**Electric two-finger parallel gripper for collaborative robot arms**

**Who needs it**
- Small workshops that load machines and pack parts with a collaborative arm. They have no compressed air at the arm and change workpieces often.

**What it must do**
- Both fingers move together about the tool axis, from shut to 75 mm open.
- Gripping force can be set from 40 to 300 N a finger, and below 140 N where people work alongside.
- Carry 3 kg by friction alone on oily metal (coefficient 0.1), with a factor of two at rest.
- Close from fully open in 1.5 s or less.
- Keep hold when power fails. One person can free a trapped part with common hand tools.
- Fingers can be changed on the arm and come back within 0.1 mm at the middle of the pad.

**Limits**
- Wrist face to fingertips: 205 mm at most.
- Width: 125 mm at most with the jaws open, cable excepted.
- Mass: 1.9 kg at most.

**Must fit**
- Robot face ISO 9409-1-50-4-M6.
- One cable from the arm: 24 V DC, 3 A peak, RS-485 commands.

**Use and surroundings**
- Indoors, with dust, chips and coolant splashes. None may reach the motor or electronics.
- One million grips between overhauls; regreasing is allowed.

**Business**
- 500 a year.
- Middle price: cost matters, but after reliability.
- We have our own machine shop with assembly. Regular suppliers do castings, mouldings, sheet metal, printed parts, gears, heat treatment, coatings and circuit boards.

# The design

**What the grip asks for**

Two pads at 300 N and a friction of 0.1 hold 2 × 300 × 0.1 = 60 N. Three kilograms weigh 29 N, so the factor is 2.0 at rest. The hard case is 300 N at the very tip of a finger, because it tips the jaw in its guide. The tip is 56 mm below the line where the jaw is driven, a moment of about 17 N m on each jaw.

**Two slots side by side**

One shared slot is the obvious guide. Even in a base of 125 mm, though, only 62.5 - 37.5 = 25 mm of each slider would stay guided at full opening. The tipping moment would press its ends with 300 × 56 / 25 = 670 N. At a friction of 0.12 that adds 160 N of drag a jaw.

I put two T-slots side by side, 31 mm between centres, so the sliders pass each other and can be 66 mm long. About 60 mm stays guided at full opening, and the end load drops to 280 N. Each finger then needs a foot that reaches sideways from its slot to the centre line, so that the pads meet squarely.

Ball rails would run more lightly, but the slot ends are open to chips. I use plain ground steel sliders in hard-anodised aluminium, with a grease pocket in each slider.

**One pinion between the racks**

A right-and-left-hand screw would also centre the jaws, but it lies across the tool axis and needs an angle drive. A pinion on the tool axis meshes directly with a rack on the inner edge of each slider. With module 1 and 18 teeth its pitch radius is 9 mm, and a jaw's 37.5 mm takes 239 degrees.

Grip alone needs 2 × 300 × 0.009 = 5.4 N m. Slot drag of 2 × 0.12 × 280 = 67 N a jaw raises that to 6.6 N m, and side loads bring it to an estimated 7.1. In the single slot, the same sum gives 2 × 460 × 0.009 = 8.3 N m before side loads.

**Motor, reducer and brake in one column**

A frameless motor of 38 × 12 mm gives 0.06 N m/A. One 10:1 stage would yield 0.06 × 2.8 × 10 = 1.7 N m, far too little. A bought two-stage planetary reducer of 60:1 at 85% gives 0.06 × 2.8 × 60 × 0.85 = 8.57 N m; I count on 8.5, and on 9.1 at the 3 A limit. It is rated for 12 N m, and 25 in a shock. At 3,500 rpm the pinion turns 350 degrees a second and each jaw moves at 55 mm/s.

Laid across the body, this column would need an angle drive. Upright, it fits an 80 mm body and the length still holds.

A 0.16 N m spring-applied brake on the rotor shaft keeps the grip without power and lets the motor current drop during a hold. It slips at about 0.16 × 60 / 0.85 = 11 N m on the pinion, close to the reducer's rated 12 but well under the 25 it takes in a shock. A 5 mm hexagon key in the pinion's lower end can therefore open the jaws.

When both jaws load the pinion equally, the side forces cancel. When one jaw takes more, a journal below the teeth bears in a polymer bush.

**Fingers and sliders**

The finger is 7075, with a blade of 20 × 7.5 mm. Where the blade starts to thicken, bending is 300 × 23.7 / (20 × 7.5² / 6) = 38 MPa. The root between blade and foot is worse: in a foot 7.5 mm thick I estimate 208 MPa with the load at the tip, against an estimated 214 for a million one-way loads. The foot is therefore 10 mm thick. Stress there falls at least in proportion to the thickness, which leaves 208 × 7.5 / 10 = 156 MPa at most. A ball-mill cut there removes the ridge that the two root radii would leave. Two M4 screws hold the finger, and a dowel and a lip locate it.

The slider is 42CrMo4, milled soft. Its rack is cut and induction hardened, and then its guide faces are ground. The rack stands 0.3 mm back from the slot's roof and ledge, so the teeth do not scrape the guide. A shoulder screw from below stops each slider at full opening.

**Getting at the wrist screws**

The wrist's four M6 screws lie on a 50 mm circle, inside the body's outline, with the drive right below them. A one-piece body would hide them. A separate cap is bolted to the arm first. The body then slides between its two lugs, and four M4 screws go in from the sides.

**How the pieces are made at 500 a year**

This volume does not carry die-casting tools, so the structure is machined. The housing is turned from 6061 hollow bar and milled on four sides. Its cavity runs straight up from the base joint, with no undercut. The guide base is milled from 7075 plate and hard anodised. Cap, mounting plate, motor housing, end shield and lid are 6061. The pinion is hobbed 16MnCr5, case-hardened. The rotor shaft is turned stainless steel, the magnet holder brass and the light pipe polycarbonate.

Motor kit, reducer, brake, bearings, bush, seals, gland, connectors and screws are bought.

**Keeping wet out and heat moving**

The jaws run wet and the drive runs dry. A lip seal closes the output shaft, and O-rings close the plate's spigot, the base joint and the lid. Motor heat leaves through the reducer and mounting plate into the base. The motor bridge sits on the underside of the drive board. Its heat passes through the board into a 3.5 mm thermal pad on top, which the lid squeezes to 2.9 mm.

**Wiring that never moves**

No wire crosses to a jaw. The cable enters by an M12 gland, and its four cores rise through a notch in the drive board to a plug on top. Motor, brake and encoder plug in underneath. Their leads stay inside the board's outline, so the housing can be lowered over a drive that is already wired and tested.

**Order of assembly and service**

Bush, dowels, greased sliders and stop screws go into the base. Reducer, mounting plate and pinion come down as one unit, with both sliders held flush with the base's ends to time the racks. Pointed tooth ends guide the pinion into mesh. Motor, brake, encoder and drive board follow, then the housing, supply plug, lid and fingers. In service, the sliders wind out with the key once both stop screws are removed.

**Check against the brief**

Opening: met, 0 to 75 mm. Force: 300 N is met by calculation, 7.1 N m needed against 8.5 rated, and friction may rise to about 0.22. The 40 N end and the limit of 140 N are to be tested, because force is judged from motor current and slot friction blurs it. Payload: met while the motor holds 300 N with the part's centre between the pads, 60 / 29.4 = 2.04 at rest. That spares only 2% for what the brake loses as it takes over the hold, so this loss must be measured and the controller must grip that much harder first. Fast arm moves use the factor up, so the manual caps the arm's acceleration, at a figure still to be set by slip tests with oily parts. Under the 140 N limit beside people, only 2 × 140 × 0.1 / 2 / 9.81 = 1.4 kg keeps that factor; heavier parts there need fingers shaped to carry them. That is no longer friction alone, so 3 kg beside people is missed until the buyer, who has yet to be asked, accepts such fingers.

Closing time: 37.5 / 55 = 0.7 s at full speed. The jaws slow to a quarter before contact, and up to 15 mm of slow travel fits in 1.5 s. To be tested with the final settings.

Power failure: the brake covers the grip torque; any loss of force as it takes over is to be tested. Release: missed for wide parts. The key goes in along the tool axis, where a centred part usually stands in its way, so a finger must be unscrewed instead. Its screws are reached from below, beside the blade, and a wide part can hide one of them. The brake therefore needs a hand release, reached with a key through a sealed plug in the housing's side; whether one fits between housing and encoder must be checked, and whether the jaws then part by hand is to be tested.

Finger change: met when the fingers are fitted as the manual says. Left to chance, the lip and dowel allow (0.03 + 0.01) × 15.5 / 12.4 = 0.05 mm at the pad's middle, plus 0.01 at the dowel. That is either way, so about 0.11 mm from one extreme to the other. The manual therefore has each finger turned the same way against its play while it is tightened, which leaves only the dowel's 2 × 0.01 = 0.02 mm. Length: met, 183 mm from the wrist face and 185.5 over the cap's rim. Width: met, 112 mm with the jaws open; the cable's bend reaches 74 mm from the axis. Mass: my design figure is 1.5 kg, but the pieces add up to about 1.7, so it is met on either figure and still to be weighed.

Robot face, 24 V and RS-485: met. The 3 A peak at full speed and force, the sealing and the million grips are to be tested. Cost: not costed; the machined pieces, reducer, motor and brake must be priced at 500 a year before release.

The weak spots come from my own choices, and stay open. The finger root is still the finger's most loaded place: up to 156 MPa of an estimated 214 with 300 N at the tip, and up to 108 with the load at the pad's centre. A cracked root drops the part, so the million grips are to be tested with the load at the tip. There is no slip clutch, and a strike at full speed and current gives the reducer an estimated 23 N m of its 25. Taken at the fingertips, such a strike brings up to 23 / 7.1 × 156 = 505 MPa to the finger roots, about where 7075 yields, so it can bend them. A hand could take the same blow, so the controller moves the jaws on low current until contact, and more slowly beside people. Both limits are still to be set by force measurements at the pads and may cost closing time; no gripper can be delivered before they are set. The model below has no hand release for the brake, and can't go to the shop without it. The open slots depend on regular grease.

design.py (build123d, millimetres) builds the pieces and their assembly, and ends with product, the parts list, where each made piece names the folder of its shop programs. Its other words: bodies: what moves as one, the first standing still; joins: how the copies of a body hold; joints: a tree, each at 0 in the pose drawn; flexible: thin and springy; stops: copies that meet at the end of a range; couples: gears, screws, belts and cables; cables: drawn only; order: each copy with the way it comes from, and how far; show: about six seconds of the product at work; stands: false if it is held, hung or bolted down; mounted: what a wall, door or bench holds; part_of: the larger machine; carries: the load of its use; yearly: how many are made in a year; spec: the ratings, loads, sizes and flows of such a product; drives: what moves each axis; tools: tool points with their payload; unit: two parts of one bought reducer or screw. Part 1 of 2:

FILE: design.py
"""Electric two-finger parallel gripper for a collaborative arm: 75 mm stroke, 40 to 300 N a finger, 24 V."""

import math
from functools import cache

from build123d import *


# Threads: pitch and clearance hole (ISO 261, ISO 273)
PITCH = {2: 0.4, 2.5: 0.45, 3: 0.5, 4: 0.7, 5: 0.8, 12: 1.5}
CLEAR = {2: 2.2, 2.5: 2.9, 3: 3.4, 4: 4.5, 6: 6.6}
SUNK_HEAD = 2.24  # ISO 10642 head, in screw diameters
SUNK_BELOW = 0.1
DRILL_POINT = 140
LEAD_IN, SEAM_EDGE = 0.4, 0.25
PILOT_PLAY = 0.04  # on the diameter, off the spigot; twice that between cap and housing
GLUE_PLAY = 0.04
BEARING_NIP, BEARING_FLOAT = 0.006, 0.012  # fixed seats k5 and M6, floating seat G6

# Stroke and drive
STROKE = 75
GAP = 70
GRIP_FORCE = 300  # beside people it is set under 140 N
MODULE, TEETH, PRESSURE_ANGLE, BACKLASH = 1, 18, 20, 0.06
PITCH_R = MODULE * TEETH / 2
POINT_D, POINT_R = 2.8, PITCH_R + 0.6  # a countersink at each gap points the ends of the teeth that slide into mesh
FIRST_RATIO, SECOND_RATIO = 10, 6
RATED_TORQUE, PEAK_TORQUE, PINION_SPEED = 8.5, 9.1, 350  # N m and degrees a second at the pinion
CLOSING, OPENING = GAP / 2, (STROKE - GAP) / 2

# Finger: z from its tip, y from its pad
FINGER_H, BLADE_W, BLADE_T, HEAD_T = 45, 20, 7.5, 14.5
SHOULDER_Z, SHOULDER_R = (25, 33), (3.5, 1.5)
TIP_R, FINGER_EDGE = 2, 0.4
EDGE_END_Z = 32  # the broken edges stop short of the foot
FOOT_T, FOOT_L, FOOT_W, FOOT_CORNER = 10, 27.5, 9.6, 0.6
FOOT_ROOT_R, FOOT_UNDER_R = 1, 1.5  # between foot and blade, beside the pad and under the foot
HOLLOW_D, HOLLOW_TILT = 6, 45  # a ball mill blends away the sharp ridge that these two cuts leave where they meet
HOLLOW_AT = (BLADE_W / 2 + 0.5, 2.2, FINGER_H - FOOT_T - 1.8)  # the ball's centre
LIP_H, LIP_PLAY = 1, 0.03
FINGER_SCREW_Y = (-6, 6)  # a dowel stands midway between them
M4_BORE_D, M4_BORE_H = 7.5, 4.3

# Guide base: z from its underside
BASE_R, BASE_W, BASE_H, CORNER_R, BASE_EDGE_R = 54, 66, 20, 6, 2
SLOT_X, SLOT_W, SLOT_H, NECK_W, NECK_H = 15.5, 15.2, 7.5, 7, 6.2
LEDGE_CHAMFER, SLOT_EDGE = 0.3, 0.3
PINION_ROOM_D, PINION_ROOM_Z = 20.6, 5.8
BUSH, BUSH_NIP, KEY_HOLE_D = (10, 12, 5), 0.04, 10.6  # ISO 3547 sizes in an H7 seat
DRAINS, DRAIN_D = [(0, -8.7), (0, 8.7)], 3  # in the floor of the pinion's room; they also take a grease nozzle
BASE_SCREWS = [(x, y) for x in (-27, 27) for y in (-33, 33)]
DOWELS, DOWEL_D, DOWEL_L, DOWEL_IN_BASE = [(22, 39), (-22, -39)], 3, 8, 3.5
DOWEL_TIGHT_D, DOWEL_SLIP_D, DOWEL_CLOSE_D = DOWEL_D - 0.02, DOWEL_D + 0.05, DOWEL_D + 0.02
DOWEL_IN_SLIDER, DOWEL_IN_FINGER = 5, 3.5
# Stop pins: shoulder screws put in from below, half sunk in the outer walls of the slots, that seat against the roofs
STOP_D, STOP_L, STOP_M, STOP_THREAD, STOP_HEAD, STOP_PLAY = 4, 10, 3, 4, (6, 3), 0.1
STOP_X, STOP_BORE_D, STOP_BORE_H = 23, 6.4, 4
STOPS = [(STOP_X, 0), (-STOP_X, 0)]
STOP_TAPPED, STOP_DRILLED = STOP_THREAD + 1.5 * PITCH[STOP_M], STOP_THREAD + 3 * PITCH[STOP_M]
RIB_POCKET, RIB_POCKET_Y = (10, 12, 16), 43

# Slider: x and y from the pinion's axis, z from the finger seat
SLIDE_PLAY = 0.06  # a side, and 0.04 after hard anodising; slot, coat and grinding scatter by 0.025 a side, so any slider fits any base
STEM_PROUD, STEM_ROOT_R, SLIDER_W, SLIDER_END, SLIDER_CORNER = 1.5, 0.2, 15, 12.5, 0.8
STEM_W = NECK_W - 2 * SLIDE_PLAY
STEM_H = STEM_PROUD + NECK_H + SLIDE_PLAY
SLIDER_H = STEM_PROUD + NECK_H + SLOT_H - SLIDE_PLAY
SLIDER_LEAD, SLIDER_LEAD_ANGLE = 0.5, 30  # all round the inner end, which enters first and bears on the ledges
RACK_GAPS = range(-14, 5)
RELIEF_X, RELIEF_H, RELIEF_R = 10.4, 0.3, 3  # the teeth stand back from roof and ledge
OVERTRAVEL, STOP_SIDE_PLAY = 0.3, 0.15
GREASE_POCKET, GREASE_Y, GREASE_FLOOR_R = (6, 44, 3.5), -17, 0.5

# Housing: z from the base joint
BODY_R, HOUSING_H = 40, 110.5
FLARE_Z, FLARE_R = (11, 21.5), (7, 10)
RUN_OUT_Z, PANEL_RUN_R = 65, 60
SCALLOP_Y, SCALLOP_RUN_R, SCALLOP_EDGE_R = 35, 50, 2
DISH_Z, DISH_R, DISH_SLOPE = 27.5, 7, 29
SEAM_Y, SEAM_Z, SEAM_R, ARCH_Z = (36, 17), (7.5, 18.5), (3, 14), 70.5
SEAM_D, SEAM_DEPTH = 1, 0.4
SIDE_HOLE_Y, SIDE_HOLE_Z, SIDE_MOUTH_D = 10.5, 21.5, 4.8
SIDE_THREAD, SIDE_HOLE_H = 4.1, 5.2  # M4, blind and flat-bottomed
LUG_X, LUG_H, LUG_CHAMFER = 32, 15, 0.8
LUG_SCREW_Y, LUG_SEAT_X, LUG_RECESS_D = 10.5, 35.5, 10.5
LUG_THREAD, LUG_HOLE_H = 7.6, 8.7  # blind and flat-bottomed, to keep the drive's room shut
LIGHT_Z, LIGHT_D = 101, 4
LIGHT_HEAD, LIGHT_STEM_D, LIGHT_L = 3, 3, 9
GLAND_Z, CABLE_D, CABLE_Y, CABLE_BEND, CABLE_RISE = 69.5, 6, 70.5, 12, 22
GLAND_M, GLAND_THREAD, GLAND_AF, GLAND_H, GLAND_SEAT_D = 12, 6, 14, 18, 18
CAVITY, CAVITY_H, MOUTH = (54, 62, 11), 96.5, (45, 62, 12)  # straight from the base joint, and narrower between the lugs
FOOT_POCKET_W, FOOT_POCKET_Y, FOOT_POCKET_R, FOOT_POCKET_H, FOOT_POCKET_CORNER = 36, 36, 50.5, 9.5, 4.5
BASE_THREAD = 11
RECESS_R, RECESS_H, RIM_END_Y = 38, 4, 22.5

# Face seals: the opening that each runs round, its cord, and its groove's width and depth. Both grooves face up, and the rings are stretched 2 to 3% into them
BASE_SEAL, LID_SEAL, GROOVE_OUT = (CAVITY, 1.5, 2, 1.15), (MOUTH, 1, 1.5, 0.75), 2

# Inner lid and thermal pad
LID_T, LID_PLAY, LID_THREAD = 2.5, 0.2, 6.5
LID_SCREWS = [(x, y) for x in (-28.2, 28.2) for y in (-19, 19)]
PAD, PAD_R, PAD_AT = (24, 20, 3.5), 4, (2, -6)

# Flange cap: z from the underside of its rim; the robot face is ISO 9409-1-50-4-M6
CAP_T, CAP_EDGE_R, LUG_PLAY, LUG_GAP = 8.5, 1, 0.03, 0.1
CAP_PILOT_W, CAP_PILOT_H = 51, 1.3
WRIST_D, WRIST_DEPTH, CENTRING_D, FLANGE_PCD, FLANGE_PIN_D = 63.2, 2.5, 31.5 - PILOT_PLAY, 50, 6
FLANGE_BORE_D, FLANGE_BORE_H = 11, 4.4  # for DIN 7984 M6 heads
CAP_POCKET_D, CAP_POCKET_H = 34, 5

# Mounting plate and pinion
PLATE_D, PLATE_W, PLATE_T, PLATE_SPIGOT_D, PLATE_SPIGOT_H, PLATE_THREAD = 58, 44, 5, 26, 4, 8
PLATE_SCREWS = [(x, y) for x in (-4, 4) for y in (-25, 25)]
SEAL_H, SEAL_Z, SEAL_SHOULDER_D = 5, -2.5, 19
SPIGOT_CORD, SPIGOT_GROOVE_D, SPIGOT_GROOVE_H = 1, 27.5, 1.5  # O-ring round the spigot
PINION_FACE, PINION_L, PINION_HUB_D, PINION_LIFT, PINION_WEB, SEAT_CORNER = 8.5, 10.5, 15, 0.4, 1.2, 1.5
PILOT_D, PILOT_L = BUSH[0] - 0.1, 6  # the journal floats in its bush, and bears only when one jaw takes more load than the other
RELEASE_KEY, KEY_PLAY = 5, 0.1  # socket in the journal for an ISO 2936 hexagon key, which opens the jaws without power

# Planetary reducer: z from its mounting face; the input flange is NEMA 17
FRAME, FRAME_CORNER_D, TIE_SPACING, SPIGOT_D, SPIGOT_H = 42, 54, 31, 22, 2
TIES = [(x * TIE_SPACING / 2, y * TIE_SPACING / 2) for x in (-1, 1) for y in (-1, 1)]
REDUCER_L, REDUCER_PCD, REDUCER_THREAD, RING_Z, RING_D = 39, 35, 7, (10, 31), 32
OUTPUT_BEARING, OUTPUT_BEARING_Z, OUTPUT_D, OUTPUT_FLAT = (10, 19, 5), (-1, 4.5), 10, 4
CARRIER_D, CARRIER_T, PLANET_PIN_D, MESH_PLAY = 28, 2.5, 4, 0.1
SECOND_Z, SECOND_FACE, SECOND_PLANETS = 13, 9.5, 3
FIRST_Z, FIRST_FACE, FIRST_PLANETS = 25.5, 5, 3
SUN_HUB_D, SUN_BORE_H = 9, 5.5

# Motor: z from the face that sits on the reducer
MOTOR_L, MOTOR_FLOOR, SHOULDER_D = 28, 5.5, 11.5
MOTOR_BEARING = (5, 13, 4)  # 695
MOTOR_SEAT_D, FLOATING_SEAT_D = MOTOR_BEARING[1] - BEARING_NIP, MOTOR_BEARING[1] + BEARING_FLOAT
WASHER_BORE, WASHER_D, WASHER_T, WASHER_ROOM, WASHER_PRESS = 10.4, 12.8, 0.18, 1, 0.1
STATOR_D, STATOR_BORE, STATOR_Z, STACK, STATOR_SLOTS = 38, 23, 10.5, 12, 12
WINDING_D, WINDING_BORE, END_TURNS, WINDING_ROOM_D, TOOTH_W = 34, 25, 3.5, 36.5, 3
ROTOR_D, ROTOR_BORE, ROTOR_L = 22.2, 12, 13
LEAD_NOTCH_X, LEAD_NOTCH_W, LEAD_NOTCH_H = 8, 7, 5.5
SHIELD_T, SHIELD_SPIGOT_H, EAR_R, EAR_ROOT_R = 5, 1.5, 4, 3.5
SHAFT_L, SHAFT_OUT, SHAFT_FLAT, SHAFT_COLLAR_D, SHAFT_COLLAR_T, SHAFT_SHOULDER_D = 49, 5, 2, 14, 1.5, 7
SHAFT_D = MOTOR_BEARING[0]
JOURNAL_D, SHAFT_END_D, FLAT_L = SHAFT_D + BEARING_NIP, SHAFT_D - GLUE_PLAY, (5.5, 11)

# Brake and encoder
BRAKE_D, BRAKE_L, BRAKE_BORE, BRAKE_PCD, BRAKE_SLEEVE_D = 36, 12, 10, 30, 4.4
BRAKE_LAYER, BRAKE_AIR, BRAKE_DISC_D, BRAKE_HUB, BRAKE_COIL = 1.5, 0.3, 24, (9, 6), (13, 21, 5.5)
HOLDER_D, HOLDER_L, HOLDER_SEAT, MAGNET_D, MAGNET_H = 8, 7.5, 4, 6, 2.5
ENCODER_D, ENCODER_W, ENCODER_T, SPACER_D, SPACER_L, ENCODER_THREAD = 33, 22, 1, 4, 5, 5
ENCODER_SCREWS = [(0, -13), (0, 13)]

# Drive board: its tall parts face the motor, and the supply plugs in on top
BOARD_D, BOARD_W, BOARD_T, BOARD_HOLE = 60, 43, 1.6, 3.2
POSTS, POST_L, POST_AF, POST_STUD, POST_THREAD = [(-12.5, 22.5), (12.5, 22.5), (0, -22.5)], 25, 5.5, 5, 7
BOARD_NOTCH_W, BOARD_NOTCH_Y, BOARD_NOTCH_R = 14, 22, 2  # passes the gland and the supply's cores
# Connectors: ways, pitch, length, width, height of the socket, height with the plug in
SUPPLY_PLUG, SUPPLY_Y = (4, 2, 12, 2, 7.6, 8.6), 10  # Pico-Lock, lying
MOTOR_JST, MOTOR_AT = (3, 2.5, 9.9, 5.8, 7, 9.8), (10, -21.5)  # XH
BRAKE_JST, BRAKE_AT = (2, 2, 5.9, 4.5, 6, 8), (-10, -22)  # PH
SIGNAL_JST, SIGNAL_AT, SENSOR_SOCKET_X = (6, 1, 8, 2.9, 4.2, 6), (18, 9), 6  # SH
CORE_D, RIBBON_T, LEAD_BEND = 1.2, 0.8, 4.5

# Heights above the fingertips; the rotor's is from the motor's face
BASE_Z = FINGER_H + STEM_PROUD
JOINT_Z = BASE_Z + BASE_H
RIM_Z = JOINT_Z + HOUSING_H
LID_Z = RIM_Z - RECESS_H
BUSH_Z = BASE_Z + PINION_ROOM_Z - BUSH[2]
PINION_Z = BASE_Z + PINION_ROOM_Z + PINION_LIFT
REDUCER_Z = JOINT_Z + PLATE_T
MOTOR_Z = REDUCER_Z + REDUCER_L
SHIELD_Z = MOTOR_Z + MOTOR_L
BRAKE_Z = SHIELD_Z + SHIELD_T
HOLDER_Z = MOTOR_Z - SHAFT_OUT + SHAFT_L - HOLDER_SEAT
ENCODER_Z = BRAKE_Z + BRAKE_L + SPACER_L
BOARD_Z = BRAKE_Z + POST_L
ROTOR_Z = STATOR_Z + (STACK - ROTOR_L) / 2

UP = (Align.CENTER, Align.CENTER, Align.MIN)
DOWN = (Align.CENTER, Align.CENTER, Align.MAX)
CUT, KEEP = Mode.SUBTRACT, Mode.INTERSECT
FLIP = Rot(0, 180, 0)


def on_circle(pcd, count, start):
    """Evenly spaced points on a pitch circle."""
    turns = [math.radians(start + 360 * k / count) for k in range(count)]
    return [(pcd / 2 * math.cos(a), pcd / 2 * math.sin(a)) for a in turns]


REDUCER_SCREWS = on_circle(REDUCER_PCD, 4, 45)
BRAKE_SCREWS = on_circle(BRAKE_PCD, 3, 60)
FLANGE_HOLES = on_circle(FLANGE_PCD, 4, 45)
FLANGE_PIN = (0, FLANGE_PCD / 2)
PINION_POINTS = on_circle(2 * POINT_R, TEETH, 180 / TEETH)


def facing_up(points, z):
    return [Pos(x, y, z) for x, y in points]


def facing_down(points, z):
    return [Pos(x, y, z) * FLIP for x, y in points]


def facing_out(x, y, z):
    """Two places on each of the two flat sides."""
    return [Rot(0, 0, turn) * Pos(x, side * y, z) * Rot(0, 90, 0) for turn in (0, 180) for side in (-1, 1)]


def corner(builder, point):
    return builder.vertices().sort_by_distance(point)[0]


def rim(builder, d, z):
    """The round edges of that diameter at that height."""
    return [e for e in builder.edges().filter_by(GeomType.CIRCLE) if abs(e.radius - d / 2) < 1e-3 and abs(e.arc_center.Z - z) < 1e-3]


def drill_depth(size, thread):
    """Depth of the full diameter under a blind thread."""
    return thread + 2.5 * PITCH[size]


def drill_tip(d):
    return d / 2 / math.tan(math.radians(DRILL_POINT / 2))


@cache
def blind_hole(d, depth, pilot_d, pilot_depth):
    """A tapped or reamed hole over its drilled pilot, from z = 0 down."""
    with BuildPart() as hole:
        with BuildSketch(Plane.XZ):
            Polygon((0, 0), (0, -pilot_depth - drill_tip(pilot_d)), (pilot_d / 2, -pilot_depth), (pilot_d / 2, -depth), (d / 2, -depth), (d / 2, 0), align=None)
        revolve(axis=Axis.Z)
    return hole.part


def tapped_hole(size, thread):
    return blind_hole(size, thread, size - PITCH[size], drill_depth(size, thread))


def dowel_hole(d, depth):
    return blind_hole(d, depth, DOWEL_D - 0.2, depth + 0.6)


def ball_ended_hole(d):
    """From the ball's centre up."""
    with BuildPart() as hole:
        with BuildSketch(Plane.XZ):
            SlotCenterPoint((0, d / 2), (0, d), d)
            Rectangle(d, 4 * d, align=(Align.MAX, Align.CENTER), mode=CUT)
        revolve(axis=Axis.Z)
    return hole.part


def sunk_d(size):
    """Mouth of a countersink."""
    return SUNK_HEAD * size + 2 * SUNK_BELOW


def flatted(d, across):
    """A circle with two flats, square to x."""
    with BuildSketch() as outline:
        Circle(d / 2)
        Rectangle(across, d + 2, mode=KEEP)
    return outline.sketch


def d_section(d, flat, radius=0):
    """A circle with one flat, so far from its centre."""
    with BuildSketch() as outline:
        Circle(d / 2)
        with Locations((flat + d / 2, 0)):
            Rectangle(d, d, mode=CUT)
        if radius:
            fillet(outline.vertices().group_by(Axis.X)[-1], radius)
    return outline.sketch


def opening(sizes, out=0):
    """The housing's cavity or mouth, grown by so much."""
    length, width, radius = sizes
    with BuildSketch() as outline:
        RectangleRounded(length + 2 * out, width + 2 * out, radius + out)
    return outline.sketch


def seal_groove(seal):
    """From z = 0 down."""
    sizes, _, width, depth = seal
    with BuildPart() as groove:
        with BuildSketch():
            add(opening(sizes, GROOVE_OUT + width / 2))
            add(opening(sizes, GROOVE_OUT - width / 2), mode=CUT)
        extrude(amount=-depth)
    return groove.part


# ---- Housing


def body_profile():
    """Radius and height of the turned body with its flared foot."""
    bends = [(BASE_R, FLARE_Z[0]), (BODY_R, FLARE_Z[1])]
    with BuildSketch() as profile:
        Polygon((0, 0), (BASE_R, 0), *bends, (BODY_R, HOUSING_H), (0, HOUSING_H), align=None)
        for bend, radius in zip(bends, FLARE_R):
            fillet(corner(profile, bend), radius)
    return profile.sketch


def panel_profile():
    """What is milled away for a side panel: a flat with a round run-out."""
    with BuildSketch() as profile:
        with BuildLine():
            run_out = CenterArc((BASE_W / 2 + PANEL_RUN_R, RUN_OUT_Z), PANEL_RUN_R, 180, -60)
            Polyline(run_out @ 1, ((run_out @ 1).X, -1), (BASE_W / 2, -1), run_out @ 0)
        make_face()
    return profile.sketch


def scallop_profile():
    """What is milled away for a scallop: a flat with a round run-out above and a dished slope below."""
    with BuildSketch() as profile:
        with BuildLine():
            run_out = CenterArc((SCALLOP_Y + SCALLOP_RUN_R, RUN_OUT_Z), SCALLOP_RUN_R, 180, -60)
            dish = CenterArc((SCALLOP_Y + DISH_R, DISH_Z), DISH_R, 180, 90 - DISH_SLOPE)
            slope = PolarLine(dish @ 1, BASE_R - SCALLOP_Y, -DISH_SLOPE)
            Line(run_out @ 0, dish @ 0)
            Line(run_out @ 1, slope @ 1)
        make_face()
    return profile.sketch


def seam_path():
    """Centre line of the groove that outlines a side panel."""
    lift = SEAM_D / 2 - SEAM_DEPTH
    x, (wide, narrow) = BASE_W / 2 + lift, SEAM_Y

    def on_run_out(y, z):
        return (BASE_W / 2 + PANEL_RUN_R - math.sqrt((PANEL_RUN_R - lift) ** 2 - (z - RUN_OUT_Z) ** 2), y, z)

    bends = [(x, wide, SEAM_Z[0]), (x, narrow, SEAM_Z[1])]
    with BuildLine() as seam:
        Polyline((x, wide, -1), *bends, (x, narrow, RUN_OUT_Z - 0.5))
        for bend, radius in zip(bends, SEAM_R):
            fillet(corner(seam, bend), radius)
        arc = TangentArc((x, narrow, RUN_OUT_Z - 0.5), on_run_out(narrow, ARCH_Z), tangent=(0, 0, 1))
        mirror(about=Plane.XZ)
        for y, z in on_circle(2 * narrow, 14, 0)[1:8]:
            arc = TangentArc(arc @ 1, on_run_out(y, ARCH_Z + z), tangent=arc % 1)
    return seam.wire()


def foot_pocket():
    with BuildSketch() as pocket:
        Circle(FOOT_POCKET_R)
        with Locations((0, FOOT_POCKET_Y)):
            Rectangle(FOOT_POCKET_W, FOOT_POCKET_R, align=(Align.CENTER, Align.MIN), mode=KEEP)
        fillet(pocket.vertices(), FOOT_POCKET_CORNER)
    return pocket.sketch


def creases(builder):
    """The sharp edges that the last cut left on the housing's side."""
    found = []
    for edge in builder.edges(Select.LAST).filter_by_position(Axis.Z, 1, HOUSING_H - 1):
        normals = [face.normal_at(edge @ 0.5) for face in builder.faces() if edge in face.edges()]
        if len(normals) == 2 and normals[0].get_angle(normals[1]) > 2:
            found.append(edge)
    return found


@cache
def make_housing():
    seam = seam_path()
    with BuildPart() as groove:
        with BuildSketch(Plane(seam @ 0, x_dir=(1, 0, 0), z_dir=seam % 0)):
            Circle(SEAM_D / 2)
        sweep(path=seam)
    with BuildPart() as housing:
        with BuildSketch(Plane.XZ.rotated((0, 0, 48))):
            add(body_profile())
        revolve(axis=Axis.Z)
        chamfer(rim(housing, 2 * BODY_R, HOUSING_H), SEAM_EDGE)
        # Side panels and scallops, blended into the body
        for plane, profile, radius in ((Plane.XZ, panel_profile(), CORNER_R), (Plane.YZ, scallop_profile(), SCALLOP_EDGE_R)):
            with BuildSketch(plane):
                add(profile)
                mirror(about=Plane.YZ)
            extrude(amount=BASE_R + 1, both=True, mode=CUT)
            fillet(creases(housing), radius)
        chamfer(housing.faces().sort_by(Axis.Z)[0].edges(), SEAM_EDGE)
        with PolarLocations(0, 2):
            add(groove.part, mode=CUT)
        # Notches for the cap's lugs
        with BuildSketch(Plane.XZ):
            floor = HOUSING_H - LUG_H
            Polygon((LUG_X, floor), (BASE_R, floor), (BASE_R, HOUSING_H), (LUG_X - LUG_CHAMFER, HOUSING_H), (LUG_X, HOUSING_H - LUG_CHAMFER), align=None)
            mirror(about=Plane.YZ)
        extrude(amount=BODY_R, both=True, mode=CUT)
        # Room for the drive
        extrude(opening(CAVITY), CAVITY_H, mode=CUT)
        extrude(opening(MOUTH), HOUSING_H, mode=CUT)
        chamfer(housing.faces().sort_by(Axis.Z)[0].inner_wires()[0].edges(), LEAD_IN)
        # Recess for the lid and the cap's pilot
        with Locations((0, 0, HOUSING_H)):
            Cylinder(RECESS_R, RECESS_H, align=DOWN, mode=CUT)
            Cone(RECESS_R, RECESS_R + LEAD_IN, LEAD_IN, align=DOWN, mode=CUT)
            Box(2 * BODY_R, 2 * RIM_END_Y, RECESS_H, align=DOWN, mode=CUT)
        with Locations(facing_up(LID_SCREWS, HOUSING_H - RECESS_H)):
            add(tapped_hole(2.5, LID_THREAD), mode=CUT)
        with Locations((0, 0, HOUSING_H - RECESS_H)):
            add(seal_groove(LID_SEAL), mode=CUT)
        # Base joint
        with BuildSketch():
            with PolarLocations(0, 2):
                add(foot_pocket())
        extrude(amount=FOOT_POCKET_H, mode=CUT)
        with Locations(facing_down(BASE_SCREWS, 0)):
            add(tapped_hole(4, BASE_THREAD), mode=CUT)
        with Locations(facing_down(DOWELS, 0)):
            add(dowel_hole(DOWEL_SLIP_D, DOWEL_L - DOWEL_IN_BASE + 0.5), mode=CUT)
        # Holes in the sides
        with Locations(facing_out(BASE_W / 2, SIDE_HOLE_Y, SIDE_HOLE_Z)):
            CounterBoreHole((4 - PITCH[4]) / 2, 4 / 2, SIDE_THREAD, SIDE_HOLE_H)
            CounterSinkHole(4 / 2, SIDE_MOUTH_D / 2, SIDE_THREAD, 90)
        with Locations(facing_out(LUG_X, LUG_SCREW_Y, HOUSING_H - LUG_H / 2)):
            CounterBoreHole((4 - PITCH[4]) / 2, 4 / 2, LUG_THREAD, LUG_HOLE_H)
        with Locations(Pos(0, -BODY_R, LIGHT_Z) * Rot(90, 0, 0)):
            CounterBoreHole(LIGHT_STEM_D / 2, LIGHT_D / 2, LIGHT_HEAD, LIGHT_L + 1)
        with Locations(Pos(0, SCALLOP_Y, GLAND_Z) * Rot(-90, 0, 0)):
            Hole(GLAND_M / 2, GLAND_THREAD)
            with Locations((0, 0, -SUNK_BELOW)):
                Cylinder(GLAND_SEAT_D / 2, BODY_R - SCALLOP_Y, align=UP, mode=CUT)
    return housing.part


# ---- Cap and lid


@cache
def make_flange_cap():
    inner, end = LUG_X + LUG_PLAY, LUG_GAP - LUG_H
    with BuildPart() as cap:
        Cylinder(BODY_R, CAP_T, align=UP)
        with BuildSketch(Plane.XZ):
            Polygon((inner, 0), (inner, end + LUG_CHAMFER), (inner + LUG_CHAMFER, end), (BASE_R, end), (BASE_R, 0), align=None)
            mirror(about=Plane.YZ)
        extrude(amount=BODY_R, both=True)
        Cylinder(BODY_R, 2 * LUG_H, mode=KEEP)
        fillet(rim(cap, 2 * BODY_R, CAP_T), CAP_EDGE_R)
        # Pilot that enters the housing
        extrude(flatted(2 * (RECESS_R - PILOT_PLAY), CAP_PILOT_W), -CAP_PILOT_H)
        chamfer(cap.edges(Select.LAST).group_by(Axis.Z)[0], LEAD_IN)
        with Locations((0, 0, -CAP_PILOT_H)):
            Cylinder(CAP_POCKET_D / 2, CAP_POCKET_H, align=UP, mode=CUT)
        # Robot face
        with BuildSketch(Plane.XY.offset(CAP_T)):
            Circle(WRIST_D / 2)
            Circle(CENTRING_D / 2, mode=CUT)
        extrude(amount=-WRIST_DEPTH, mode=CUT)
        chamfer(rim(cap, WRIST_D, CAP_T) + rim(cap, CENTRING_D, CAP_T), LEAD_IN)
        with Locations(facing_down(FLANGE_HOLES, -CAP_PILOT_H)):
            CounterBoreHole(CLEAR[6] / 2, FLANGE_BORE_D / 2, FLANGE_BORE_H)
        with Locations(FLANGE_PIN):
            Hole(FLANGE_PIN_D / 2)
        with Locations(facing_out(BODY_R, LUG_SCREW_Y, -LUG_H / 2)):
            CounterBoreHole(CLEAR[4] / 2, LUG_RECESS_D / 2, BODY_R - LUG_SEAT_X, BODY_R - LUG_X)
    return cap.part


def lid_outline():
    return flatted(2 * (RECESS_R - LID_PLAY), 2 * (LUG_X - LID_PLAY))


@cache
def make_inner_lid():
    with BuildPart() as lid:
        extrude(lid_outline(), LID_T)
        with Locations(facing_up(LID_SCREWS, LID_T)):
            CounterSinkHole(CLEAR[2.5] / 2, sunk_d(2.5) / 2, counter_sink_angle=90)
    return lid.part


@cache
def make_thermal_pad():
    with BuildPart() as pad:
        with BuildSketch():
            RectangleRounded(PAD[0], PAD[1], PAD_R)
        extrude(amount=PAD[2])
    return pad.part


@cache
def make_light_pipe():
    with BuildPart() as pipe:
        Cylinder((LIGHT_D - GLUE_PLAY) / 2, LIGHT_HEAD, align=DOWN)
        Cylinder((LIGHT_STEM_D - GLUE_PLAY) / 2, LIGHT_L, align=DOWN)
        chamfer(pipe.edges().sort_by(Axis.Z)[0], LEAD_IN)
    return pipe.part


# ---- Guide base and jaws


def base_outline():
    with BuildSketch() as outline:
        add(flatted(2 * BASE_R, BASE_W))
        fillet(outline.vertices(), CORNER_R)
    return outline.sketch


def slot_section():
    """Both T-slots from their ends; the necks run out below the base."""
    with BuildSketch() as slots:
        with GridLocations(2 * SLOT_X, 0, 2, 1):
            Rectangle(NECK_W, 2 * NECK_H)
            with Locations((0, NECK_H + SLOT_H / 2)):
                Rectangle(SLOT_W, SLOT_H)
    return slots.sketch


@cache
def make_guide_base():
    roof = NECK_H + SLOT_H
    with BuildPart() as base:
        extrude(base_outline(), BASE_H)
        fillet(base.edges().group_by(Axis.Z)[0], BASE_EDGE_R)
        chamfer(base.edges().group_by(Axis.Z)[-1], SEAM_EDGE)
        # T-slots, with a lead-in round each mouth
        with BuildSketch(Plane.XZ):
            add(slot_section())
        extrude(amount=BASE_R, both=True, mode=CUT)
        mouths = [e for e in base.edges(Select.LAST) if math.hypot((e @ 0.5).X, (e @ 0.5).Y) > BASE_R - 0.01]
        chamfer(mouths, SLOT_EDGE)
        with BuildSketch(Plane.XZ):
            with Locations([(x, NECK_H) for x in (-SLOT_X, SLOT_X)]):
                Trapezoid(NECK_W + 2 * LEDGE_CHAMFER, 2 * LEDGE_CHAMFER, 45, rotation=180, align=(Align.CENTER, Align.MIN))
        extrude(amount=BASE_R, both=True, mode=CUT)
        # Seat of the plate and its O-ring, room for the pinion, seat of its bush, drains
        with Locations((0, 0, BASE_H)):
            add(seal_groove(BASE_SEAL), mode=CUT)
            Hole(SPIGOT_GROOVE_D / 2, SPIGOT_GROOVE_H)
            CounterBoreHole(PINION_ROOM_D / 2, PLATE_SPIGOT_D / 2, PLATE_SPIGOT_H + LEAD_IN, BASE_H - PINION_ROOM_Z)
        with Locations((0, 0, PINION_ROOM_Z)):
            CounterBoreHole(KEY_HOLE_D / 2, BUSH[1] / 2, BUSH[2], PINION_ROOM_Z)
        chamfer(rim(base, SPIGOT_GROOVE_D, BASE_H) + rim(base, BUSH[1], PINION_ROOM_Z), LEAD_IN)
        with Locations(facing_up(DRAINS, PINION_ROOM_Z)):
            Hole(DRAIN_D / 2, PINION_ROOM_Z)
        with BuildSketch(Plane.XY.offset(BASE_H)):
            with GridLocations(0, 2 * RIB_POCKET_Y, 1, 2):
                SlotOverall(RIB_POCKET[1], RIB_POCKET[0], rotation=90)
        extrude(amount=-RIB_POCKET[2], mode=CUT)
        with Locations(facing_down(BASE_SCREWS, 0)):
            CounterBoreHole(CLEAR[4] / 2, M4_BORE_D / 2, M4_BORE_H)
        with Locations(facing_up(PLATE_SCREWS, BASE_H)):
            add(tapped_hole(3, PLATE_THREAD), mode=CUT)
        with Locations(facing_up(DOWELS, BASE_H)):
            add(dowel_hole(DOWEL_TIGHT_D, DOWEL_IN_BASE), mode=CUT)
        with Locations(facing_down(STOPS, 0)):
            CounterBoreHole((STOP_D + STOP_PLAY) / 2, STOP_BORE_D / 2, STOP_BORE_H, roof)
        with Locations(facing_down(STOPS, roof)):
            CounterBoreHole((STOP_M - PITCH[STOP_M]) / 2, STOP_M / 2, STOP_TAPPED, STOP_DRILLED)
    return base.part


def slider_outline():
    """The slider's head from above; its outer end follows the base's curve."""
    with BuildSketch() as outline:
        with Locations((SLOT_X, SLIDER_END)):
            Rectangle(SLIDER_W, 2 * BASE_R, align=(Align.CENTER, Align.MAX))
        Circle(BASE_R, mode=KEEP)
        fillet(outline.vertices().sort_by(Axis.Y)[:2], SLIDER_CORNER)
    return outline.sketch


def stop_recess():
    """In the slider's outer edge. The stop pin meets its inner end at the full opening; the pads meet just before the other."""
    with BuildSketch() as recess:
        with Locations((STOP_X - STOP_SIDE_PLAY, (OPENING - CLOSING - OVERTRAVEL) / 2)):
            SlotOverall(STROKE / 2 + OVERTRAVEL + STOP_D, STOP_D, rotation=90)
    return recess.sketch


def rack_relief():
    """It stops short of the outer end, which bears on the roof over its whole width."""
    start, end = RACK_GAPS[0] * math.pi * MODULE, SLIDER_END + RELIEF_R
    with BuildSketch() as relief:
        with Locations((RELIEF_X - RELIEF_R, (start + end) / 2)):
            SlotCenterToCenter(end - start + MODULE, 2 * RELIEF_R, rotation=90)
    return relief.sketch


def grease_pocket():
    with BuildSketch() as pocket:
        with Locations((SLOT_X, GREASE_Y)):
            SlotOverall(GREASE_POCKET[1], GREASE_POCKET[0], rotation=90)
    return pocket.sketch


SLIDER_SCREWS, SLIDER_THREAD = [(SLOT_X, y - GAP / 2) for y in FINGER_SCREW_Y], 7.9
FINGER_DOWEL_Y = sum(FINGER_SCREW_Y) / 2
SLIDER_DOWEL = (SLOT_X, FINGER_DOWEL_Y - GAP / 2)
RACK_POINTS = [(2 * PITCH_R - POINT_R, k * math.pi * MODULE) for k in RACK_GAPS]


@cache
def make_slider():
    lean, half = math.tan(math.radians(PRESSURE_ANGLE)), math.pi * MODULE / 4 + BACKLASH / 2
    with BuildPart() as slider:
        extrude(slider_outline(), SLIDER_H)
        with BuildSketch(Plane.XZ):
            with Locations((SLOT_X, 0)):
                with GridLocations(STEM_W + SLIDER_W, 0, 2, 1):
                    RectangleRounded(SLIDER_W, 2 * STEM_H, STEM_ROOT_R)
        extrude(amount=BASE_R, both=True, mode=CUT)
        inner_end = slider.faces().sort_by(Axis.Y)[-1]
        chamfer(inner_end.edges(), SLIDER_LEAD, SLIDER_LEAD / math.tan(math.radians(SLIDER_LEAD_ANGLE)), reference=inner_end)
        # Rack, relieved above and below, and pointed where the pinion comes in
        for z in (STEM_H, SLIDER_H):
            extrude(Pos(0, 0, z) * rack_relief(), RELIEF_H, both=True, mode=CUT)
        with Locations(facing_up(RACK_POINTS, SLIDER_H - RELIEF_H)):
            Cone(0, POINT_D / 2, POINT_D / 2, align=DOWN, mode=CUT)
        with BuildSketch():
            with Locations([(PITCH_R, k * math.pi * MODULE) for k in RACK_GAPS]):
                deep = 1.25 * MODULE
                Polygon((-deep, -half - deep * lean), (deep, -half + deep * lean), (deep, half - deep * lean), (-deep, half + deep * lean), align=None)
        extrude(amount=SLIDER_H, mode=CUT)
        extrude(stop_recess(), SLIDER_H, mode=CUT)
        extrude(Pos(0, 0, SLIDER_H) * grease_pocket(), -GREASE_POCKET[2], mode=CUT)
        fillet(slider.edges(Select.LAST).group_by(Axis.Z)[0], GREASE_FLOOR_R)
        # Finger seat
        with Locations(facing_down(SLIDER_SCREWS, 0)):
            add(tapped_hole(4, SLIDER_THREAD), mode=CUT)
        with Locations(facing_down([SLIDER_DOWEL], 0)):
            add(dowel_hole(DOWEL_TIGHT_D, DOWEL_IN_SLIDER), mode=CUT)
    return slider.part


def blade_profile():
    """The finger from the side: the pad at 0, the blade, the sloped shoulder and the head."""
    bends = [(-BLADE_T, SHOULDER_Z[0]), (-HEAD_T, SHOULDER_Z[1])]
    with BuildSketch() as profile:
        Polygon((0, 0), (0, FINGER_H), (-HEAD_T, FINGER_H), *bends[::-1], (-BLADE_T, 0), align=None)
        for bend, radius in zip(bends, SHOULDER_R):
            fillet(corner(profile, bend), radius)
    return profile.sketch


def foot_outline():
    """The foot from above: it reaches sideways from the head and runs on under the slider."""
    inner, outer, toe = SLOT_X - FOOT_W / 2, SLOT_X + FOOT_W / 2, FOOT_L - HEAD_T
    corners = [(outer, -HEAD_T), (outer, toe), (inner, toe)]
    with BuildSketch() as outline:
        Polygon((0, -HEAD_T), *corners, (inner, 0), (0, 0), align=None)
        fillet([corner(outline, point) for point in corners], FOOT_CORNER)
        fillet(corner(outline, (inner, 0)), FOOT_ROOT_R)
    return outline.sketch


@cache
def make_finger():
    underside = FINGER_H - FOOT_T
    with BuildPart() as finger:
        with BuildSketch(Plane.YZ):
            add(blade_profile())
        extrude(amount=BLADE_W / 2, both=True)
        sides = finger.faces().filter_by(Axis.X).edges()
        chamfer(sides.filter_by_position(Axis.Z, 1, FINGER_H - 1), FINGER_EDGE)
        with BuildSketch(Plane.XZ):
            RectangleRounded(BLADE_W, 2 * FINGER_H, TIP_R, align=(Align.CENTER, Align.MIN))
        extrude(amount=2 * HEAD_T, both=True, mode=KEEP)
        with BuildSketch(Plane.YZ):
            add(blade_profile())
            Rectangle(4 * HEAD_T, 2 * EDGE_END_Z, mode=CUT)
        extrude(amount=BLADE_W / 2)
        # Foot, rounded into the blade; the lip and the dowel locate it on the slider's stem
        with BuildSketch(Plane.XY.offset(underside - FOOT_UNDER_R)):
            add(foot_outline())
        extrude(amount=FOOT_UNDER_R + FOOT_T + LIP_H)
        with BuildSketch(Plane.XZ):
            with Locations((BLADE_W / 2, underside)):
                RectangleRounded(FOOT_L, FOOT_T, FOOT_UNDER_R, align=(Align.MIN, Align.MAX))
        extrude(amount=FOOT_L, both=True, mode=CUT)
        with BuildSketch(Plane.YZ):
            Rectangle(HEAD_T, FINGER_H, align=(Align.MAX, Align.MIN))
            add(blade_profile(), mode=CUT)
        extrude(amount=FOOT_L, mode=CUT)
        with Locations(Pos(*HOLLOW_AT) * Rot(-90 - HOLLOW_TILT, 0, 0)):
            add(ball_ended_hole(HOLLOW_D), mode=CUT)
        with Locations((0, 0, FINGER_H)):
            Box(2 * (SLOT_X + LIP_PLAY) + STEM_W, 2 * FOOT_L, LIP_H, align=UP, mode=CUT)
        with Locations(facing_down([(SLOT_X, y) for y in FINGER_SCREW_Y], underside)):
            CounterBoreHole(CLEAR[4] / 2, M4_BORE_D / 2, M4_BORE_H)
        with Locations((SLOT_X, FINGER_DOWEL_Y, FINGER_H)):
            add(dowel_hole(DOWEL_CLOSE_D, DOWEL_IN_FINGER), mode=CUT)
        chamfer(rim(finger, DOWEL_CLOSE_D, FINGER_H), SEAM_EDGE)
    return finger.part


# ---- Drive train


def flank(side):
    """Points on an involute flank of the pinion's tooth that lies along x."""
    pressure = math.radians(PRESSURE_ANGLE)
    base_r, points = PITCH_R * math.cos(pressure), []
    at_base = (math.pi * MODULE / 2 - BACKLASH) / (2 * PITCH_R) + math.tan(pressure) - pressure
    for k in range(6):
        r = base_r + (PITCH_R + MODULE - base_r) * (k / 5) ** 2
        roll = math.acos(base_r / r)
        angle = side * (at_base - math.tan(roll) + roll)
        points.append(Vector(r * math.cos(angle), r * math.sin(angle)))
    return points


def shaft_seat():
    return d_section(OUTPUT_D + 2 * GLUE_PLAY, OUTPUT_FLAT + GLUE_PLAY, SEAT_CORNER)


@cache
def make_pinion():
    left, right = flank(1), flank(-1)
    with BuildSketch() as tooth:
        with BuildLine():
            Spline(right)
            ThreePointArc(right[-1], (PITCH_R + MODULE, 0), left[-1])
            Spline(left[::-1])
            Polyline(left[0], left[0] / 2, right[0] / 2, right[0])
        make_face()
    with BuildPart() as pinion:
        with BuildSketch():
            Circle(PITCH_R - 1.25 * MODULE)
            with PolarLocations(0, TEETH):
                add(tooth.sketch)
        extrude(amount=PINION_FACE)
        Cylinder(PINION_HUB_D / 2, PINION_L, align=UP)
        Cylinder(PILOT_D / 2, PILOT_L, align=DOWN)
        chamfer(rim(pinion, PINION_HUB_D, PINION_L) + rim(pinion, PILOT_D, -PILOT_L), LEAD_IN)
        with Locations(facing_down(PINION_POINTS, 0)):
            Cone(0, POINT_D / 2, POINT_D / 2, align=DOWN, mode=CUT)
        # Seat for the reducer's shaft, and the socket for the key
        extrude(Pos(0, 0, PINION_WEB) * shaft_seat(), PINION_L, mode=CUT)
        with Locations((0, 0, PINION_L)):
            CounterSinkHole(OUTPUT_FLAT, OUTPUT_D / 2 + LEAD_IN, PINION_L / 2, 90)
        extrude(key_socket(RELEASE_KEY + KEY_PLAY, -PILOT_L), PILOT_L + PINION_WEB, mode=CUT)
    return pinion.part


@cache
def make_mounting_plate():
    with BuildPart() as plate:
        extrude(flatted(PLATE_D, PLATE_W), PLATE_T)
        Cylinder((PLATE_SPIGOT_D - PILOT_PLAY) / 2, PLATE_SPIGOT_H, align=DOWN)
        with Locations((0, 0, PLATE_T)):
            CounterBoreHole(SEAL_SHOULDER_D / 2, SPIGOT_D / 2, PLATE_T - SEAL_Z)
        chamfer(rim(plate, PLATE_SPIGOT_D - PILOT_PLAY, -PLATE_SPIGOT_H) + rim(plate, SPIGOT_D, PLATE_T), LEAD_IN)
        with Locations(PLATE_SCREWS):
            Hole(CLEAR[3] / 2)
        with Locations(facing_down(REDUCER_SCREWS, 0)):
            CounterSinkHole(CLEAR[3] / 2, sunk_d(3) / 2, counter_sink_angle=90)
    return plate.part


def frame_outline():
    """The NEMA 17 square with turned corners."""
    with BuildSketch() as outline:
        Rectangle(FRAME, FRAME)
        Circle(FRAME_CORNER_D / 2, mode=KEEP)
    return outline.sketch


@cache
def make_motor_housing():
    with BuildPart() as housing:
        extrude(frame_outline(), MOTOR_L)
        Cylinder((SPIGOT_D - PILOT_PLAY) / 2, SPIGOT_H, align=DOWN)
        with Locations((0, 0, MOTOR_L)):
            CounterBoreHole(WINDING_ROOM_D / 2, (STATOR_D + GLUE_PLAY) / 2, MOTOR_L - STATOR_Z, MOTOR_L - MOTOR_FLOOR)
        with Locations((0, 0, MOTOR_FLOOR)):
            CounterBoreHole(SHOULDER_D / 2, MOTOR_SEAT_D / 2, MOTOR_BEARING[2])
        chamfer(rim(housing, STATOR_D + GLUE_PLAY, MOTOR_L) + rim(housing, MOTOR_SEAT_D, MOTOR_FLOOR) + rim(housing, SPIGOT_D - PILOT_PLAY, -SPIGOT_H), LEAD_IN)
        with Locations(TIES):
            Hole(CLEAR[3] / 2)
        with Locations((LEAD_NOTCH_X, -FRAME / 2, MOTOR_L)):
            Box(LEAD_NOTCH_W, FRAME / 2, LEAD_NOTCH_H, align=DOWN, mode=CUT)
    return housing.part


def shield_outline():
    """The motor's square, with an ear for each standoff."""
    with BuildSketch() as outline:
        add(frame_outline())
        with Locations(POSTS):
            Circle(EAR_R)
        roots = [v for v in outline.vertices() if abs(abs(v.Y) - FRAME / 2) < 1e-3 and any(abs(math.dist((v.X, v.Y), post) - EAR_R) < 1e-3 for post in POSTS)]
        fillet([v for v in roots if abs(v.X) < POSTS[1][0]], EAR_ROOT_R)
        for side in (-1, 1):
            x, y = POSTS[1]
            ear = (side * (x + EAR_R * math.cos(math.pi / 6)), y + EAR_R * math.sin(math.pi / 6))
            flat_end = (side * FRAME / 2, math.sqrt(FRAME_CORNER_D**2 - FRAME**2) / 2)
            Polygon(*[(side * x, y), flat_end, ear][::side], align=None)
    return outline.sketch

@cache
def make_end_shield():
    with BuildPart() as shield:
        extrude(shield_outline(), SHIELD_T)
        Cylinder(STATOR_D / 2, SHIELD_SPIGOT_H, align=DOWN)
        with Locations(Pos(0, 0, -SHIELD_SPIGOT_H) * FLIP):
            CounterBoreHole(BRAKE_BORE / 2, FLOATING_SEAT_D / 2, MOTOR_BEARING[2] + WASHER_ROOM)
        chamfer(rim(shield, STATOR_D, -SHIELD_SPIGOT_H) + rim(shield, FLOATING_SEAT_D, -SHIELD_SPIGOT_H), LEAD_IN)
        for points, d in ((TIES, CLEAR[3]), (POSTS, 3), (BRAKE_SCREWS, 2.5)):
            with Locations(points):
                Hole(d / 2)
    return shield.part


# The rotor shaft from its reducer end: diameter, and the height at which it ends
SHAFT_STEPS = [
    (SHAFT_END_D, MOTOR_FLOOR - MOTOR_BEARING[2]),
    (JOURNAL_D, MOTOR_FLOOR),
    (SHAFT_SHOULDER_D, ROTOR_Z - SHAFT_COLLAR_T),
    (SHAFT_COLLAR_D, ROTOR_Z),
    (ROTOR_BORE - GLUE_PLAY, ROTOR_Z + ROTOR_L),
    (SHAFT_SHOULDER_D, MOTOR_L - SHIELD_SPIGOT_H),
    (JOURNAL_D, MOTOR_L - SHIELD_SPIGOT_H + MOTOR_BEARING[2]),
    (SHAFT_END_D, SHAFT_L - SHAFT_OUT),
]


@cache
def make_rotor_shaft():
    top = SHAFT_L - SHAFT_OUT
    with BuildPart() as shaft:
        start = -SHAFT_OUT
        for d, end in SHAFT_STEPS:
            with Locations((0, 0, start)):
                Cylinder(d / 2, end - start, align=UP)
            start = end
        chamfer(rim(shaft, SHAFT_END_D, -SHAFT_OUT) + rim(shaft, SHAFT_END_D, top) + rim(shaft, *SHAFT_STEPS[4]), LEAD_IN)
        # Flats for the reducer's sun and the brake's hub
        for z, length in zip((-SHAFT_OUT, top), FLAT_L):
            with Locations((SHAFT_FLAT + SHAFT_D / 2, 0, z)):
                Box(SHAFT_D, SHAFT_D, 2 * length, mode=CUT)
    return shaft.part


@cache
def make_magnet_holder():
    with BuildPart() as holder:
        Cylinder(HOLDER_D / 2, HOLDER_L, align=UP)
        Hole(SHAFT_D / 2, HOLDER_SEAT)
        with Locations((0, 0, HOLDER_L)):
            Hole((MAGNET_D + 0.05) / 2, MAGNET_H)
        chamfer(rim(holder, SHAFT_D, 0) + rim(holder, MAGNET_D + 0.05, HOLDER_L), LEAD_IN)
    return holder.part


# ---- Boards


@cache
def make_drive_board():
    with BuildPart() as board:
        extrude(flatted(BOARD_D, BOARD_W), BOARD_T)
        with BuildSketch():
            with Locations((0, BOARD_NOTCH_Y)):
                RectangleRounded(BOARD_NOTCH_W, BOARD_W, BOARD_NOTCH_R, align=(Align.CENTER, Align.MIN))
        extrude(amount=BOARD_T, mode=CUT)
        with Locations(POSTS):
            Hole(BOARD_HOLE / 2)
    return board.part


@cache
def make_encoder_board():
    with BuildPart() as board:
        extrude(flatted(ENCODER_D, ENCODER_W), ENCODER_T)
        with Locations(ENCODER_SCREWS):
            Hole(CLEAR[2] / 2)
    return board.part


# ---- Bought units: gears are drawn at their pitch circles


def sun_d(ratio):
    return RING_D / (ratio - 1)


def planet_places(ratio, count):
    return on_circle((RING_D + sun_d(ratio)) / 2, count, 0)


def make_ring(bore, d, length, eased=None):
    """A plain ring; the edges at the diameter given as eased are chamfered."""
    with BuildPart() as ring:
        Cylinder(d / 2, length, align=UP)
        Hole(bore / 2)
        if eased:
            chamfer(rim(ring, eased, 0) + rim(ring, eased, length), LEAD_IN / 2)
    return ring.part


def make_reducer_front():
    with BuildPart() as front:
        Cylinder(FRAME / 2, RING_Z[0], align=UP)
        Cylinder((SPIGOT_D - PILOT_PLAY) / 2, SPIGOT_H, align=DOWN)
        chamfer(rim(front, SPIGOT_D - PILOT_PLAY, -SPIGOT_H), LEAD_IN)
        with Locations((0, 0, RING_Z[0])):
            CounterBoreHole(OUTPUT_BEARING[1] / 2 - 1, OUTPUT_BEARING[1] / 2, RING_Z[0] - OUTPUT_BEARING_Z[0])
        with Locations(REDUCER_SCREWS):
            Hole(3 / 2, REDUCER_THREAD)
    return front.part


def make_reducer_back():
    with BuildPart() as back:
        extrude(frame_outline(), REDUCER_L - RING_Z[1])
        with Locations((0, 0, REDUCER_L - RING_Z[1])):
            CounterBoreHole(SHOULDER_D / 2, SPIGOT_D / 2, SPIGOT_H + LEAD_IN)
        Hole(RING_D / 2, CARRIER_T)
        with Locations(TIES):
            Hole(3 / 2)
    return back.part


def make_output_carrier():
    flat_l = PINION_L - PINION_WEB
    end = PINION_Z + PINION_L - flat_l - REDUCER_Z
    with BuildPart() as carrier:
        extrude(Pos(0, 0, end) * d_section(OUTPUT_D, OUTPUT_FLAT, SEAT_CORNER), flat_l)
        chamfer(carrier.edges().group_by(Axis.Z)[0], LEAD_IN)
        for d, z in ((OUTPUT_D, end + flat_l), (OUTPUT_D + 2, OUTPUT_BEARING_Z[1] + OUTPUT_BEARING[2]), (CARRIER_D, SECOND_Z - CARRIER_T)):
            with Locations((0, 0, z)):
                Cylinder(d / 2, SECOND_Z - z, align=UP)
        with Locations(facing_up(planet_places(SECOND_RATIO, SECOND_PLANETS), SECOND_Z)):
            Cylinder(PLANET_PIN_D / 2, SECOND_FACE, align=UP)
    return carrier.part


def make_first_carrier():
    with BuildPart() as carrier:
        Cylinder(CARRIER_D / 2, CARRIER_T, align=DOWN)
        Cylinder(sun_d(SECOND_RATIO) / 2, FIRST_Z - SECOND_Z - 2 * MESH_PLAY, align=DOWN)
        with Locations(planet_places(FIRST_RATIO, FIRST_PLANETS)):
            Cylinder(PLANET_PIN_D / 2, FIRST_FACE, align=UP)
    return carrier.part


def make_planet(ratio, face):
    return make_ring(PLANET_PIN_D, (RING_D - sun_d(ratio)) / 2 - MESH_PLAY, face)


def make_input_sun():
    with BuildPart() as sun:
        Cylinder(SUN_HUB_D / 2, REDUCER_L - RING_Z[1], align=DOWN)
        Cylinder(sun_d(FIRST_RATIO) / 2, REDUCER_L - FIRST_Z - 2 * MESH_PLAY, align=DOWN)
        chamfer(sun.edges().sort_by(Axis.Z)[0], LEAD_IN)
        extrude(d_section(SHAFT_D, SHAFT_FLAT + GLUE_PLAY / 2), -SUN_BORE_H, mode=CUT)
        CounterSinkHole(SHAFT_FLAT, SHAFT_D / 2 + LEAD_IN, SUN_BORE_H, 90)
    return sun.part


def winding_slots():
    with BuildSketch() as slots:
        Circle(WINDING_D / 2)
        Circle(WINDING_BORE / 2, mode=CUT)
        with PolarLocations(0, STATOR_SLOTS // 2, angular_range=180):
            Rectangle(STATOR_D, TOOTH_W, mode=CUT)
    return slots.sketch


def make_motor_stator():
    with BuildPart() as stator:
        add(make_ring(STATOR_BORE, STATOR_D, STACK))
        extrude(winding_slots(), STACK, mode=CUT)
    return stator.part


def make_motor_winding():
    with BuildPart() as winding:
        extrude(winding_slots(), STACK)
        with Locations((0, 0, -END_TURNS), (0, 0, STACK)):
            add(make_ring(WINDING_BORE - 1, WINDING_D + 1, END_TURNS))
    return winding.part


def make_brake_body():
    """Friction plate, three sleeves, and the magnet body that holds the coil and the springs."""
    magnet_z = 3 * BRAKE_LAYER + BRAKE_AIR
    with BuildPart() as body:
        Cylinder(BRAKE_D / 2, BRAKE_LAYER, align=UP)
        with Locations(BRAKE_SCREWS):
            Cylinder(BRAKE_SLEEVE_D / 2, BRAKE_L, align=UP)
        with Locations((0, 0, magnet_z)):
            Cylinder(BRAKE_D / 2, BRAKE_L - magnet_z, align=UP)
            add(make_ring(*BRAKE_COIL), mode=CUT)
        Hole(BRAKE_BORE / 2)
        with Locations(BRAKE_SCREWS):
            Hole(CLEAR[2.5] / 2)
        with Locations(facing_up(ENCODER_SCREWS, BRAKE_L)):
            Hole(2 / 2, ENCODER_THREAD)
    return body.part


def make_brake_armature():
    with BuildPart() as armature:
        add(make_ring(BRAKE_BORE, BRAKE_D, BRAKE_LAYER))
        with Locations(BRAKE_SCREWS):
            Hole(BRAKE_SLEEVE_D / 2 + 0.05)
    return armature.part


def make_brake_disc():
    with BuildPart() as disc:
        Cylinder(BRAKE_DISC_D / 2, BRAKE_LAYER, align=UP)
        with Locations((0, 0, -1)):
            Cylinder(BRAKE_HUB[0] / 2, BRAKE_HUB[1], align=UP)
        extrude(d_section(SHAFT_D, SHAFT_FLAT + GLUE_PLAY / 2), BRAKE_L, both=True, mode=CUT)
    return disc.part


def make_inner_ring(bore, d, width):
    return make_ring(bore, bore + 0.32 * (d - bore), width, eased=bore)


def make_outer_ring(bore, d, width):
    """With the balls and the sunken shields."""
    with BuildPart() as ring:
        add(make_ring(bore + 0.36 * (d - bore), d, width, eased=d))
        with Locations((0, 0, 0), (0, 0, width)):
            Cylinder((d - 0.25 * (d - bore)) / 2, 0.6, mode=CUT)
    return ring.part


def make_wave_washer():
    """Three waves, drawn a little into the bearing and the end shield that it presses apart."""
    middle = (WASHER_ROOM - WASHER_T) / 2
    with BuildLine() as rims:
        for d in (WASHER_BORE, WASHER_D):
            Spline([(x, y, middle + (middle + WASHER_PRESS) * math.cos(3 * math.atan2(y, x))) for x, y in on_circle(d, 24, 0)], periodic=True)
    with BuildPart() as washer:
        add(Solid.extrude(Face.make_surface_from_curves(*rims.edges()), (0, 0, WASHER_T)))
    return washer.part


def make_magnet():
    with BuildPart() as magnet:
        Cylinder(MAGNET_D / 2, MAGNET_H, align=UP)
        chamfer(magnet.edges().filter_by(GeomType.CIRCLE), LEAD_IN / 2)
    return magnet.part


def make_shaft_seal():
    lip, outer = OUTPUT_D / 2 - 0.15, SPIGOT_D / 2 + 0.1
    with BuildPart() as seal:
        with BuildSketch(Plane.XZ):
            Polygon((lip + 1, 0), (outer, 0), (outer, SEAL_H), (outer - 1.5, SEAL_H), (outer - 1.5, 1.2), (lip + 2, 1.2), (lip + 1.6, SEAL_H - 0.8), (lip + 0.6, SEAL_H - 0.8), (lip, SEAL_H - 1.5), (lip, SEAL_H - 2), align=None)
        revolve(axis=Axis.Z)
    return seal.part


def make_o_ring(seal):
    """On the floor of its groove, against the inner wall."""
    sizes, cord, width, depth = seal
    out = GROOVE_OUT + (cord - width) / 2
    with BuildPart() as ring:
        with BuildSketch(Plane.XZ):
            with Locations((sizes[0] / 2 + out, cord / 2 - depth)):
                Circle(cord / 2)
        sweep(path=opening(sizes, out).wire())
    return ring.part


def make_spigot_o_ring():
    with BuildPart() as ring:
        Torus((PLATE_SPIGOT_D + SPIGOT_GROOVE_D) / 4, SPIGOT_CORD / 2)
    return ring.part


def make_cable_gland():
    with BuildPart() as gland:
        Cylinder(GLAND_AF / 2 - 0.2, GLAND_H, align=UP)
        fillet(gland.edges().sort_by(Axis.Z)[-1], 2.5)
        for z, height in ((0, 3), (6, 8)):
            with BuildSketch(Plane.XY.offset(z)):
                RegularPolygon(GLAND_AF / 2, 6, major_radius=False)
            extrude(amount=height)
        Cylinder(GLAND_M / 2, GLAND_THREAD, align=DOWN)
        Hole(CABLE_D / 2)
    return gland.part


def make_socket(jst):
    """A shroud with a key slot on one side and a window for the plug's catch on the other."""
    _, _, length, width, height, _ = jst
    with BuildPart() as socket:
        Box(length, width, height, align=UP)
        with Locations((0, 0, height / 4)):
            Box(length - 1.2, width - 1.2, height, align=UP, mode=CUT)
            with Locations((length / 5, -width / 2)):
                Box(1.1, 1.4, height, align=UP, mode=CUT)
        with Locations((0, width / 2, 0.6 * height)):
            Box(2.1, 1.4, 0.9, mode=CUT)
    return socket.part


def make_plug(jst):
    _, _, length, width, height, mated = jst
    with BuildPart() as plug:
        with Locations((0, 0, height / 4)):
            Box(length - 1.3, width - 1.3, mated - height / 4, align=UP)
            with Locations((length / 5, 0.7 - width / 2)):
                Box(1, 1.2, mated - height / 4, align=UP)
        with Locations((0, width / 2 - 0.7, 0.6 * height)):
            Box(2, 0.8, 0.8)
        chamfer(plug.edges().filter_by(Axis.X).group_by(Axis.Y)[-1].sort_by(Axis.Z)[0], 0.3)
    return plug.part


# ---- Screws and pins

CAP_HEADS = {2: (3.8, 1.5), 2.5: (4.5, 2), 3: (5.5, 2.5), 4: (7, 3)}  # ISO 4762: head, key
BUTTON_HEADS = {3: (5.7, 1.65, 2), 4: (7.6, 2.2, 2.5)}  # ISO 7380: head, height, key
SUNK_KEYS = {2.5: 1.5, 3: 2}  # ISO 10642


def shank(size, length):
    with BuildPart() as rod:
        Cylinder(size / 2, length, align=DOWN)
        chamfer(rod.edges().sort_by(Axis.Z)[0], 0.12 * size)
    return rod.part


def key_socket(key, z):
    with BuildSketch(Plane.XY.offset(z)) as socket:
        RegularPolygon(key / 2, 6, major_radius=False)
    return socket.sketch


def make_cap_screw(size, length):
    head, key = CAP_HEADS[size]
    with BuildPart() as screw:
        Cylinder(head / 2, size, align=UP)
        chamfer(screw.edges().sort_by(Axis.Z)[-1], 0.1 * size)
        add(shank(size, length))
        extrude(key_socket(key, size), -0.55 * size, mode=CUT)
    return screw.part


def make_button_screw(size, length):
    head, height, key = BUTTON_HEADS[size]
    with BuildPart() as screw:
        with BuildSketch(Plane.XZ):
            with BuildLine():
                dome = RadiusArc((0.45 * size, height), (head / 2, 0.15 * height), 1.1 * size)
                Polyline(dome @ 1, (head / 2, 0), (0, 0), (0, height), dome @ 0)
            make_face()
        revolve(axis=Axis.Z)
        add(shank(size, length))
        extrude(key_socket(key, height), -0.7 * height, mode=CUT)
    return screw.part
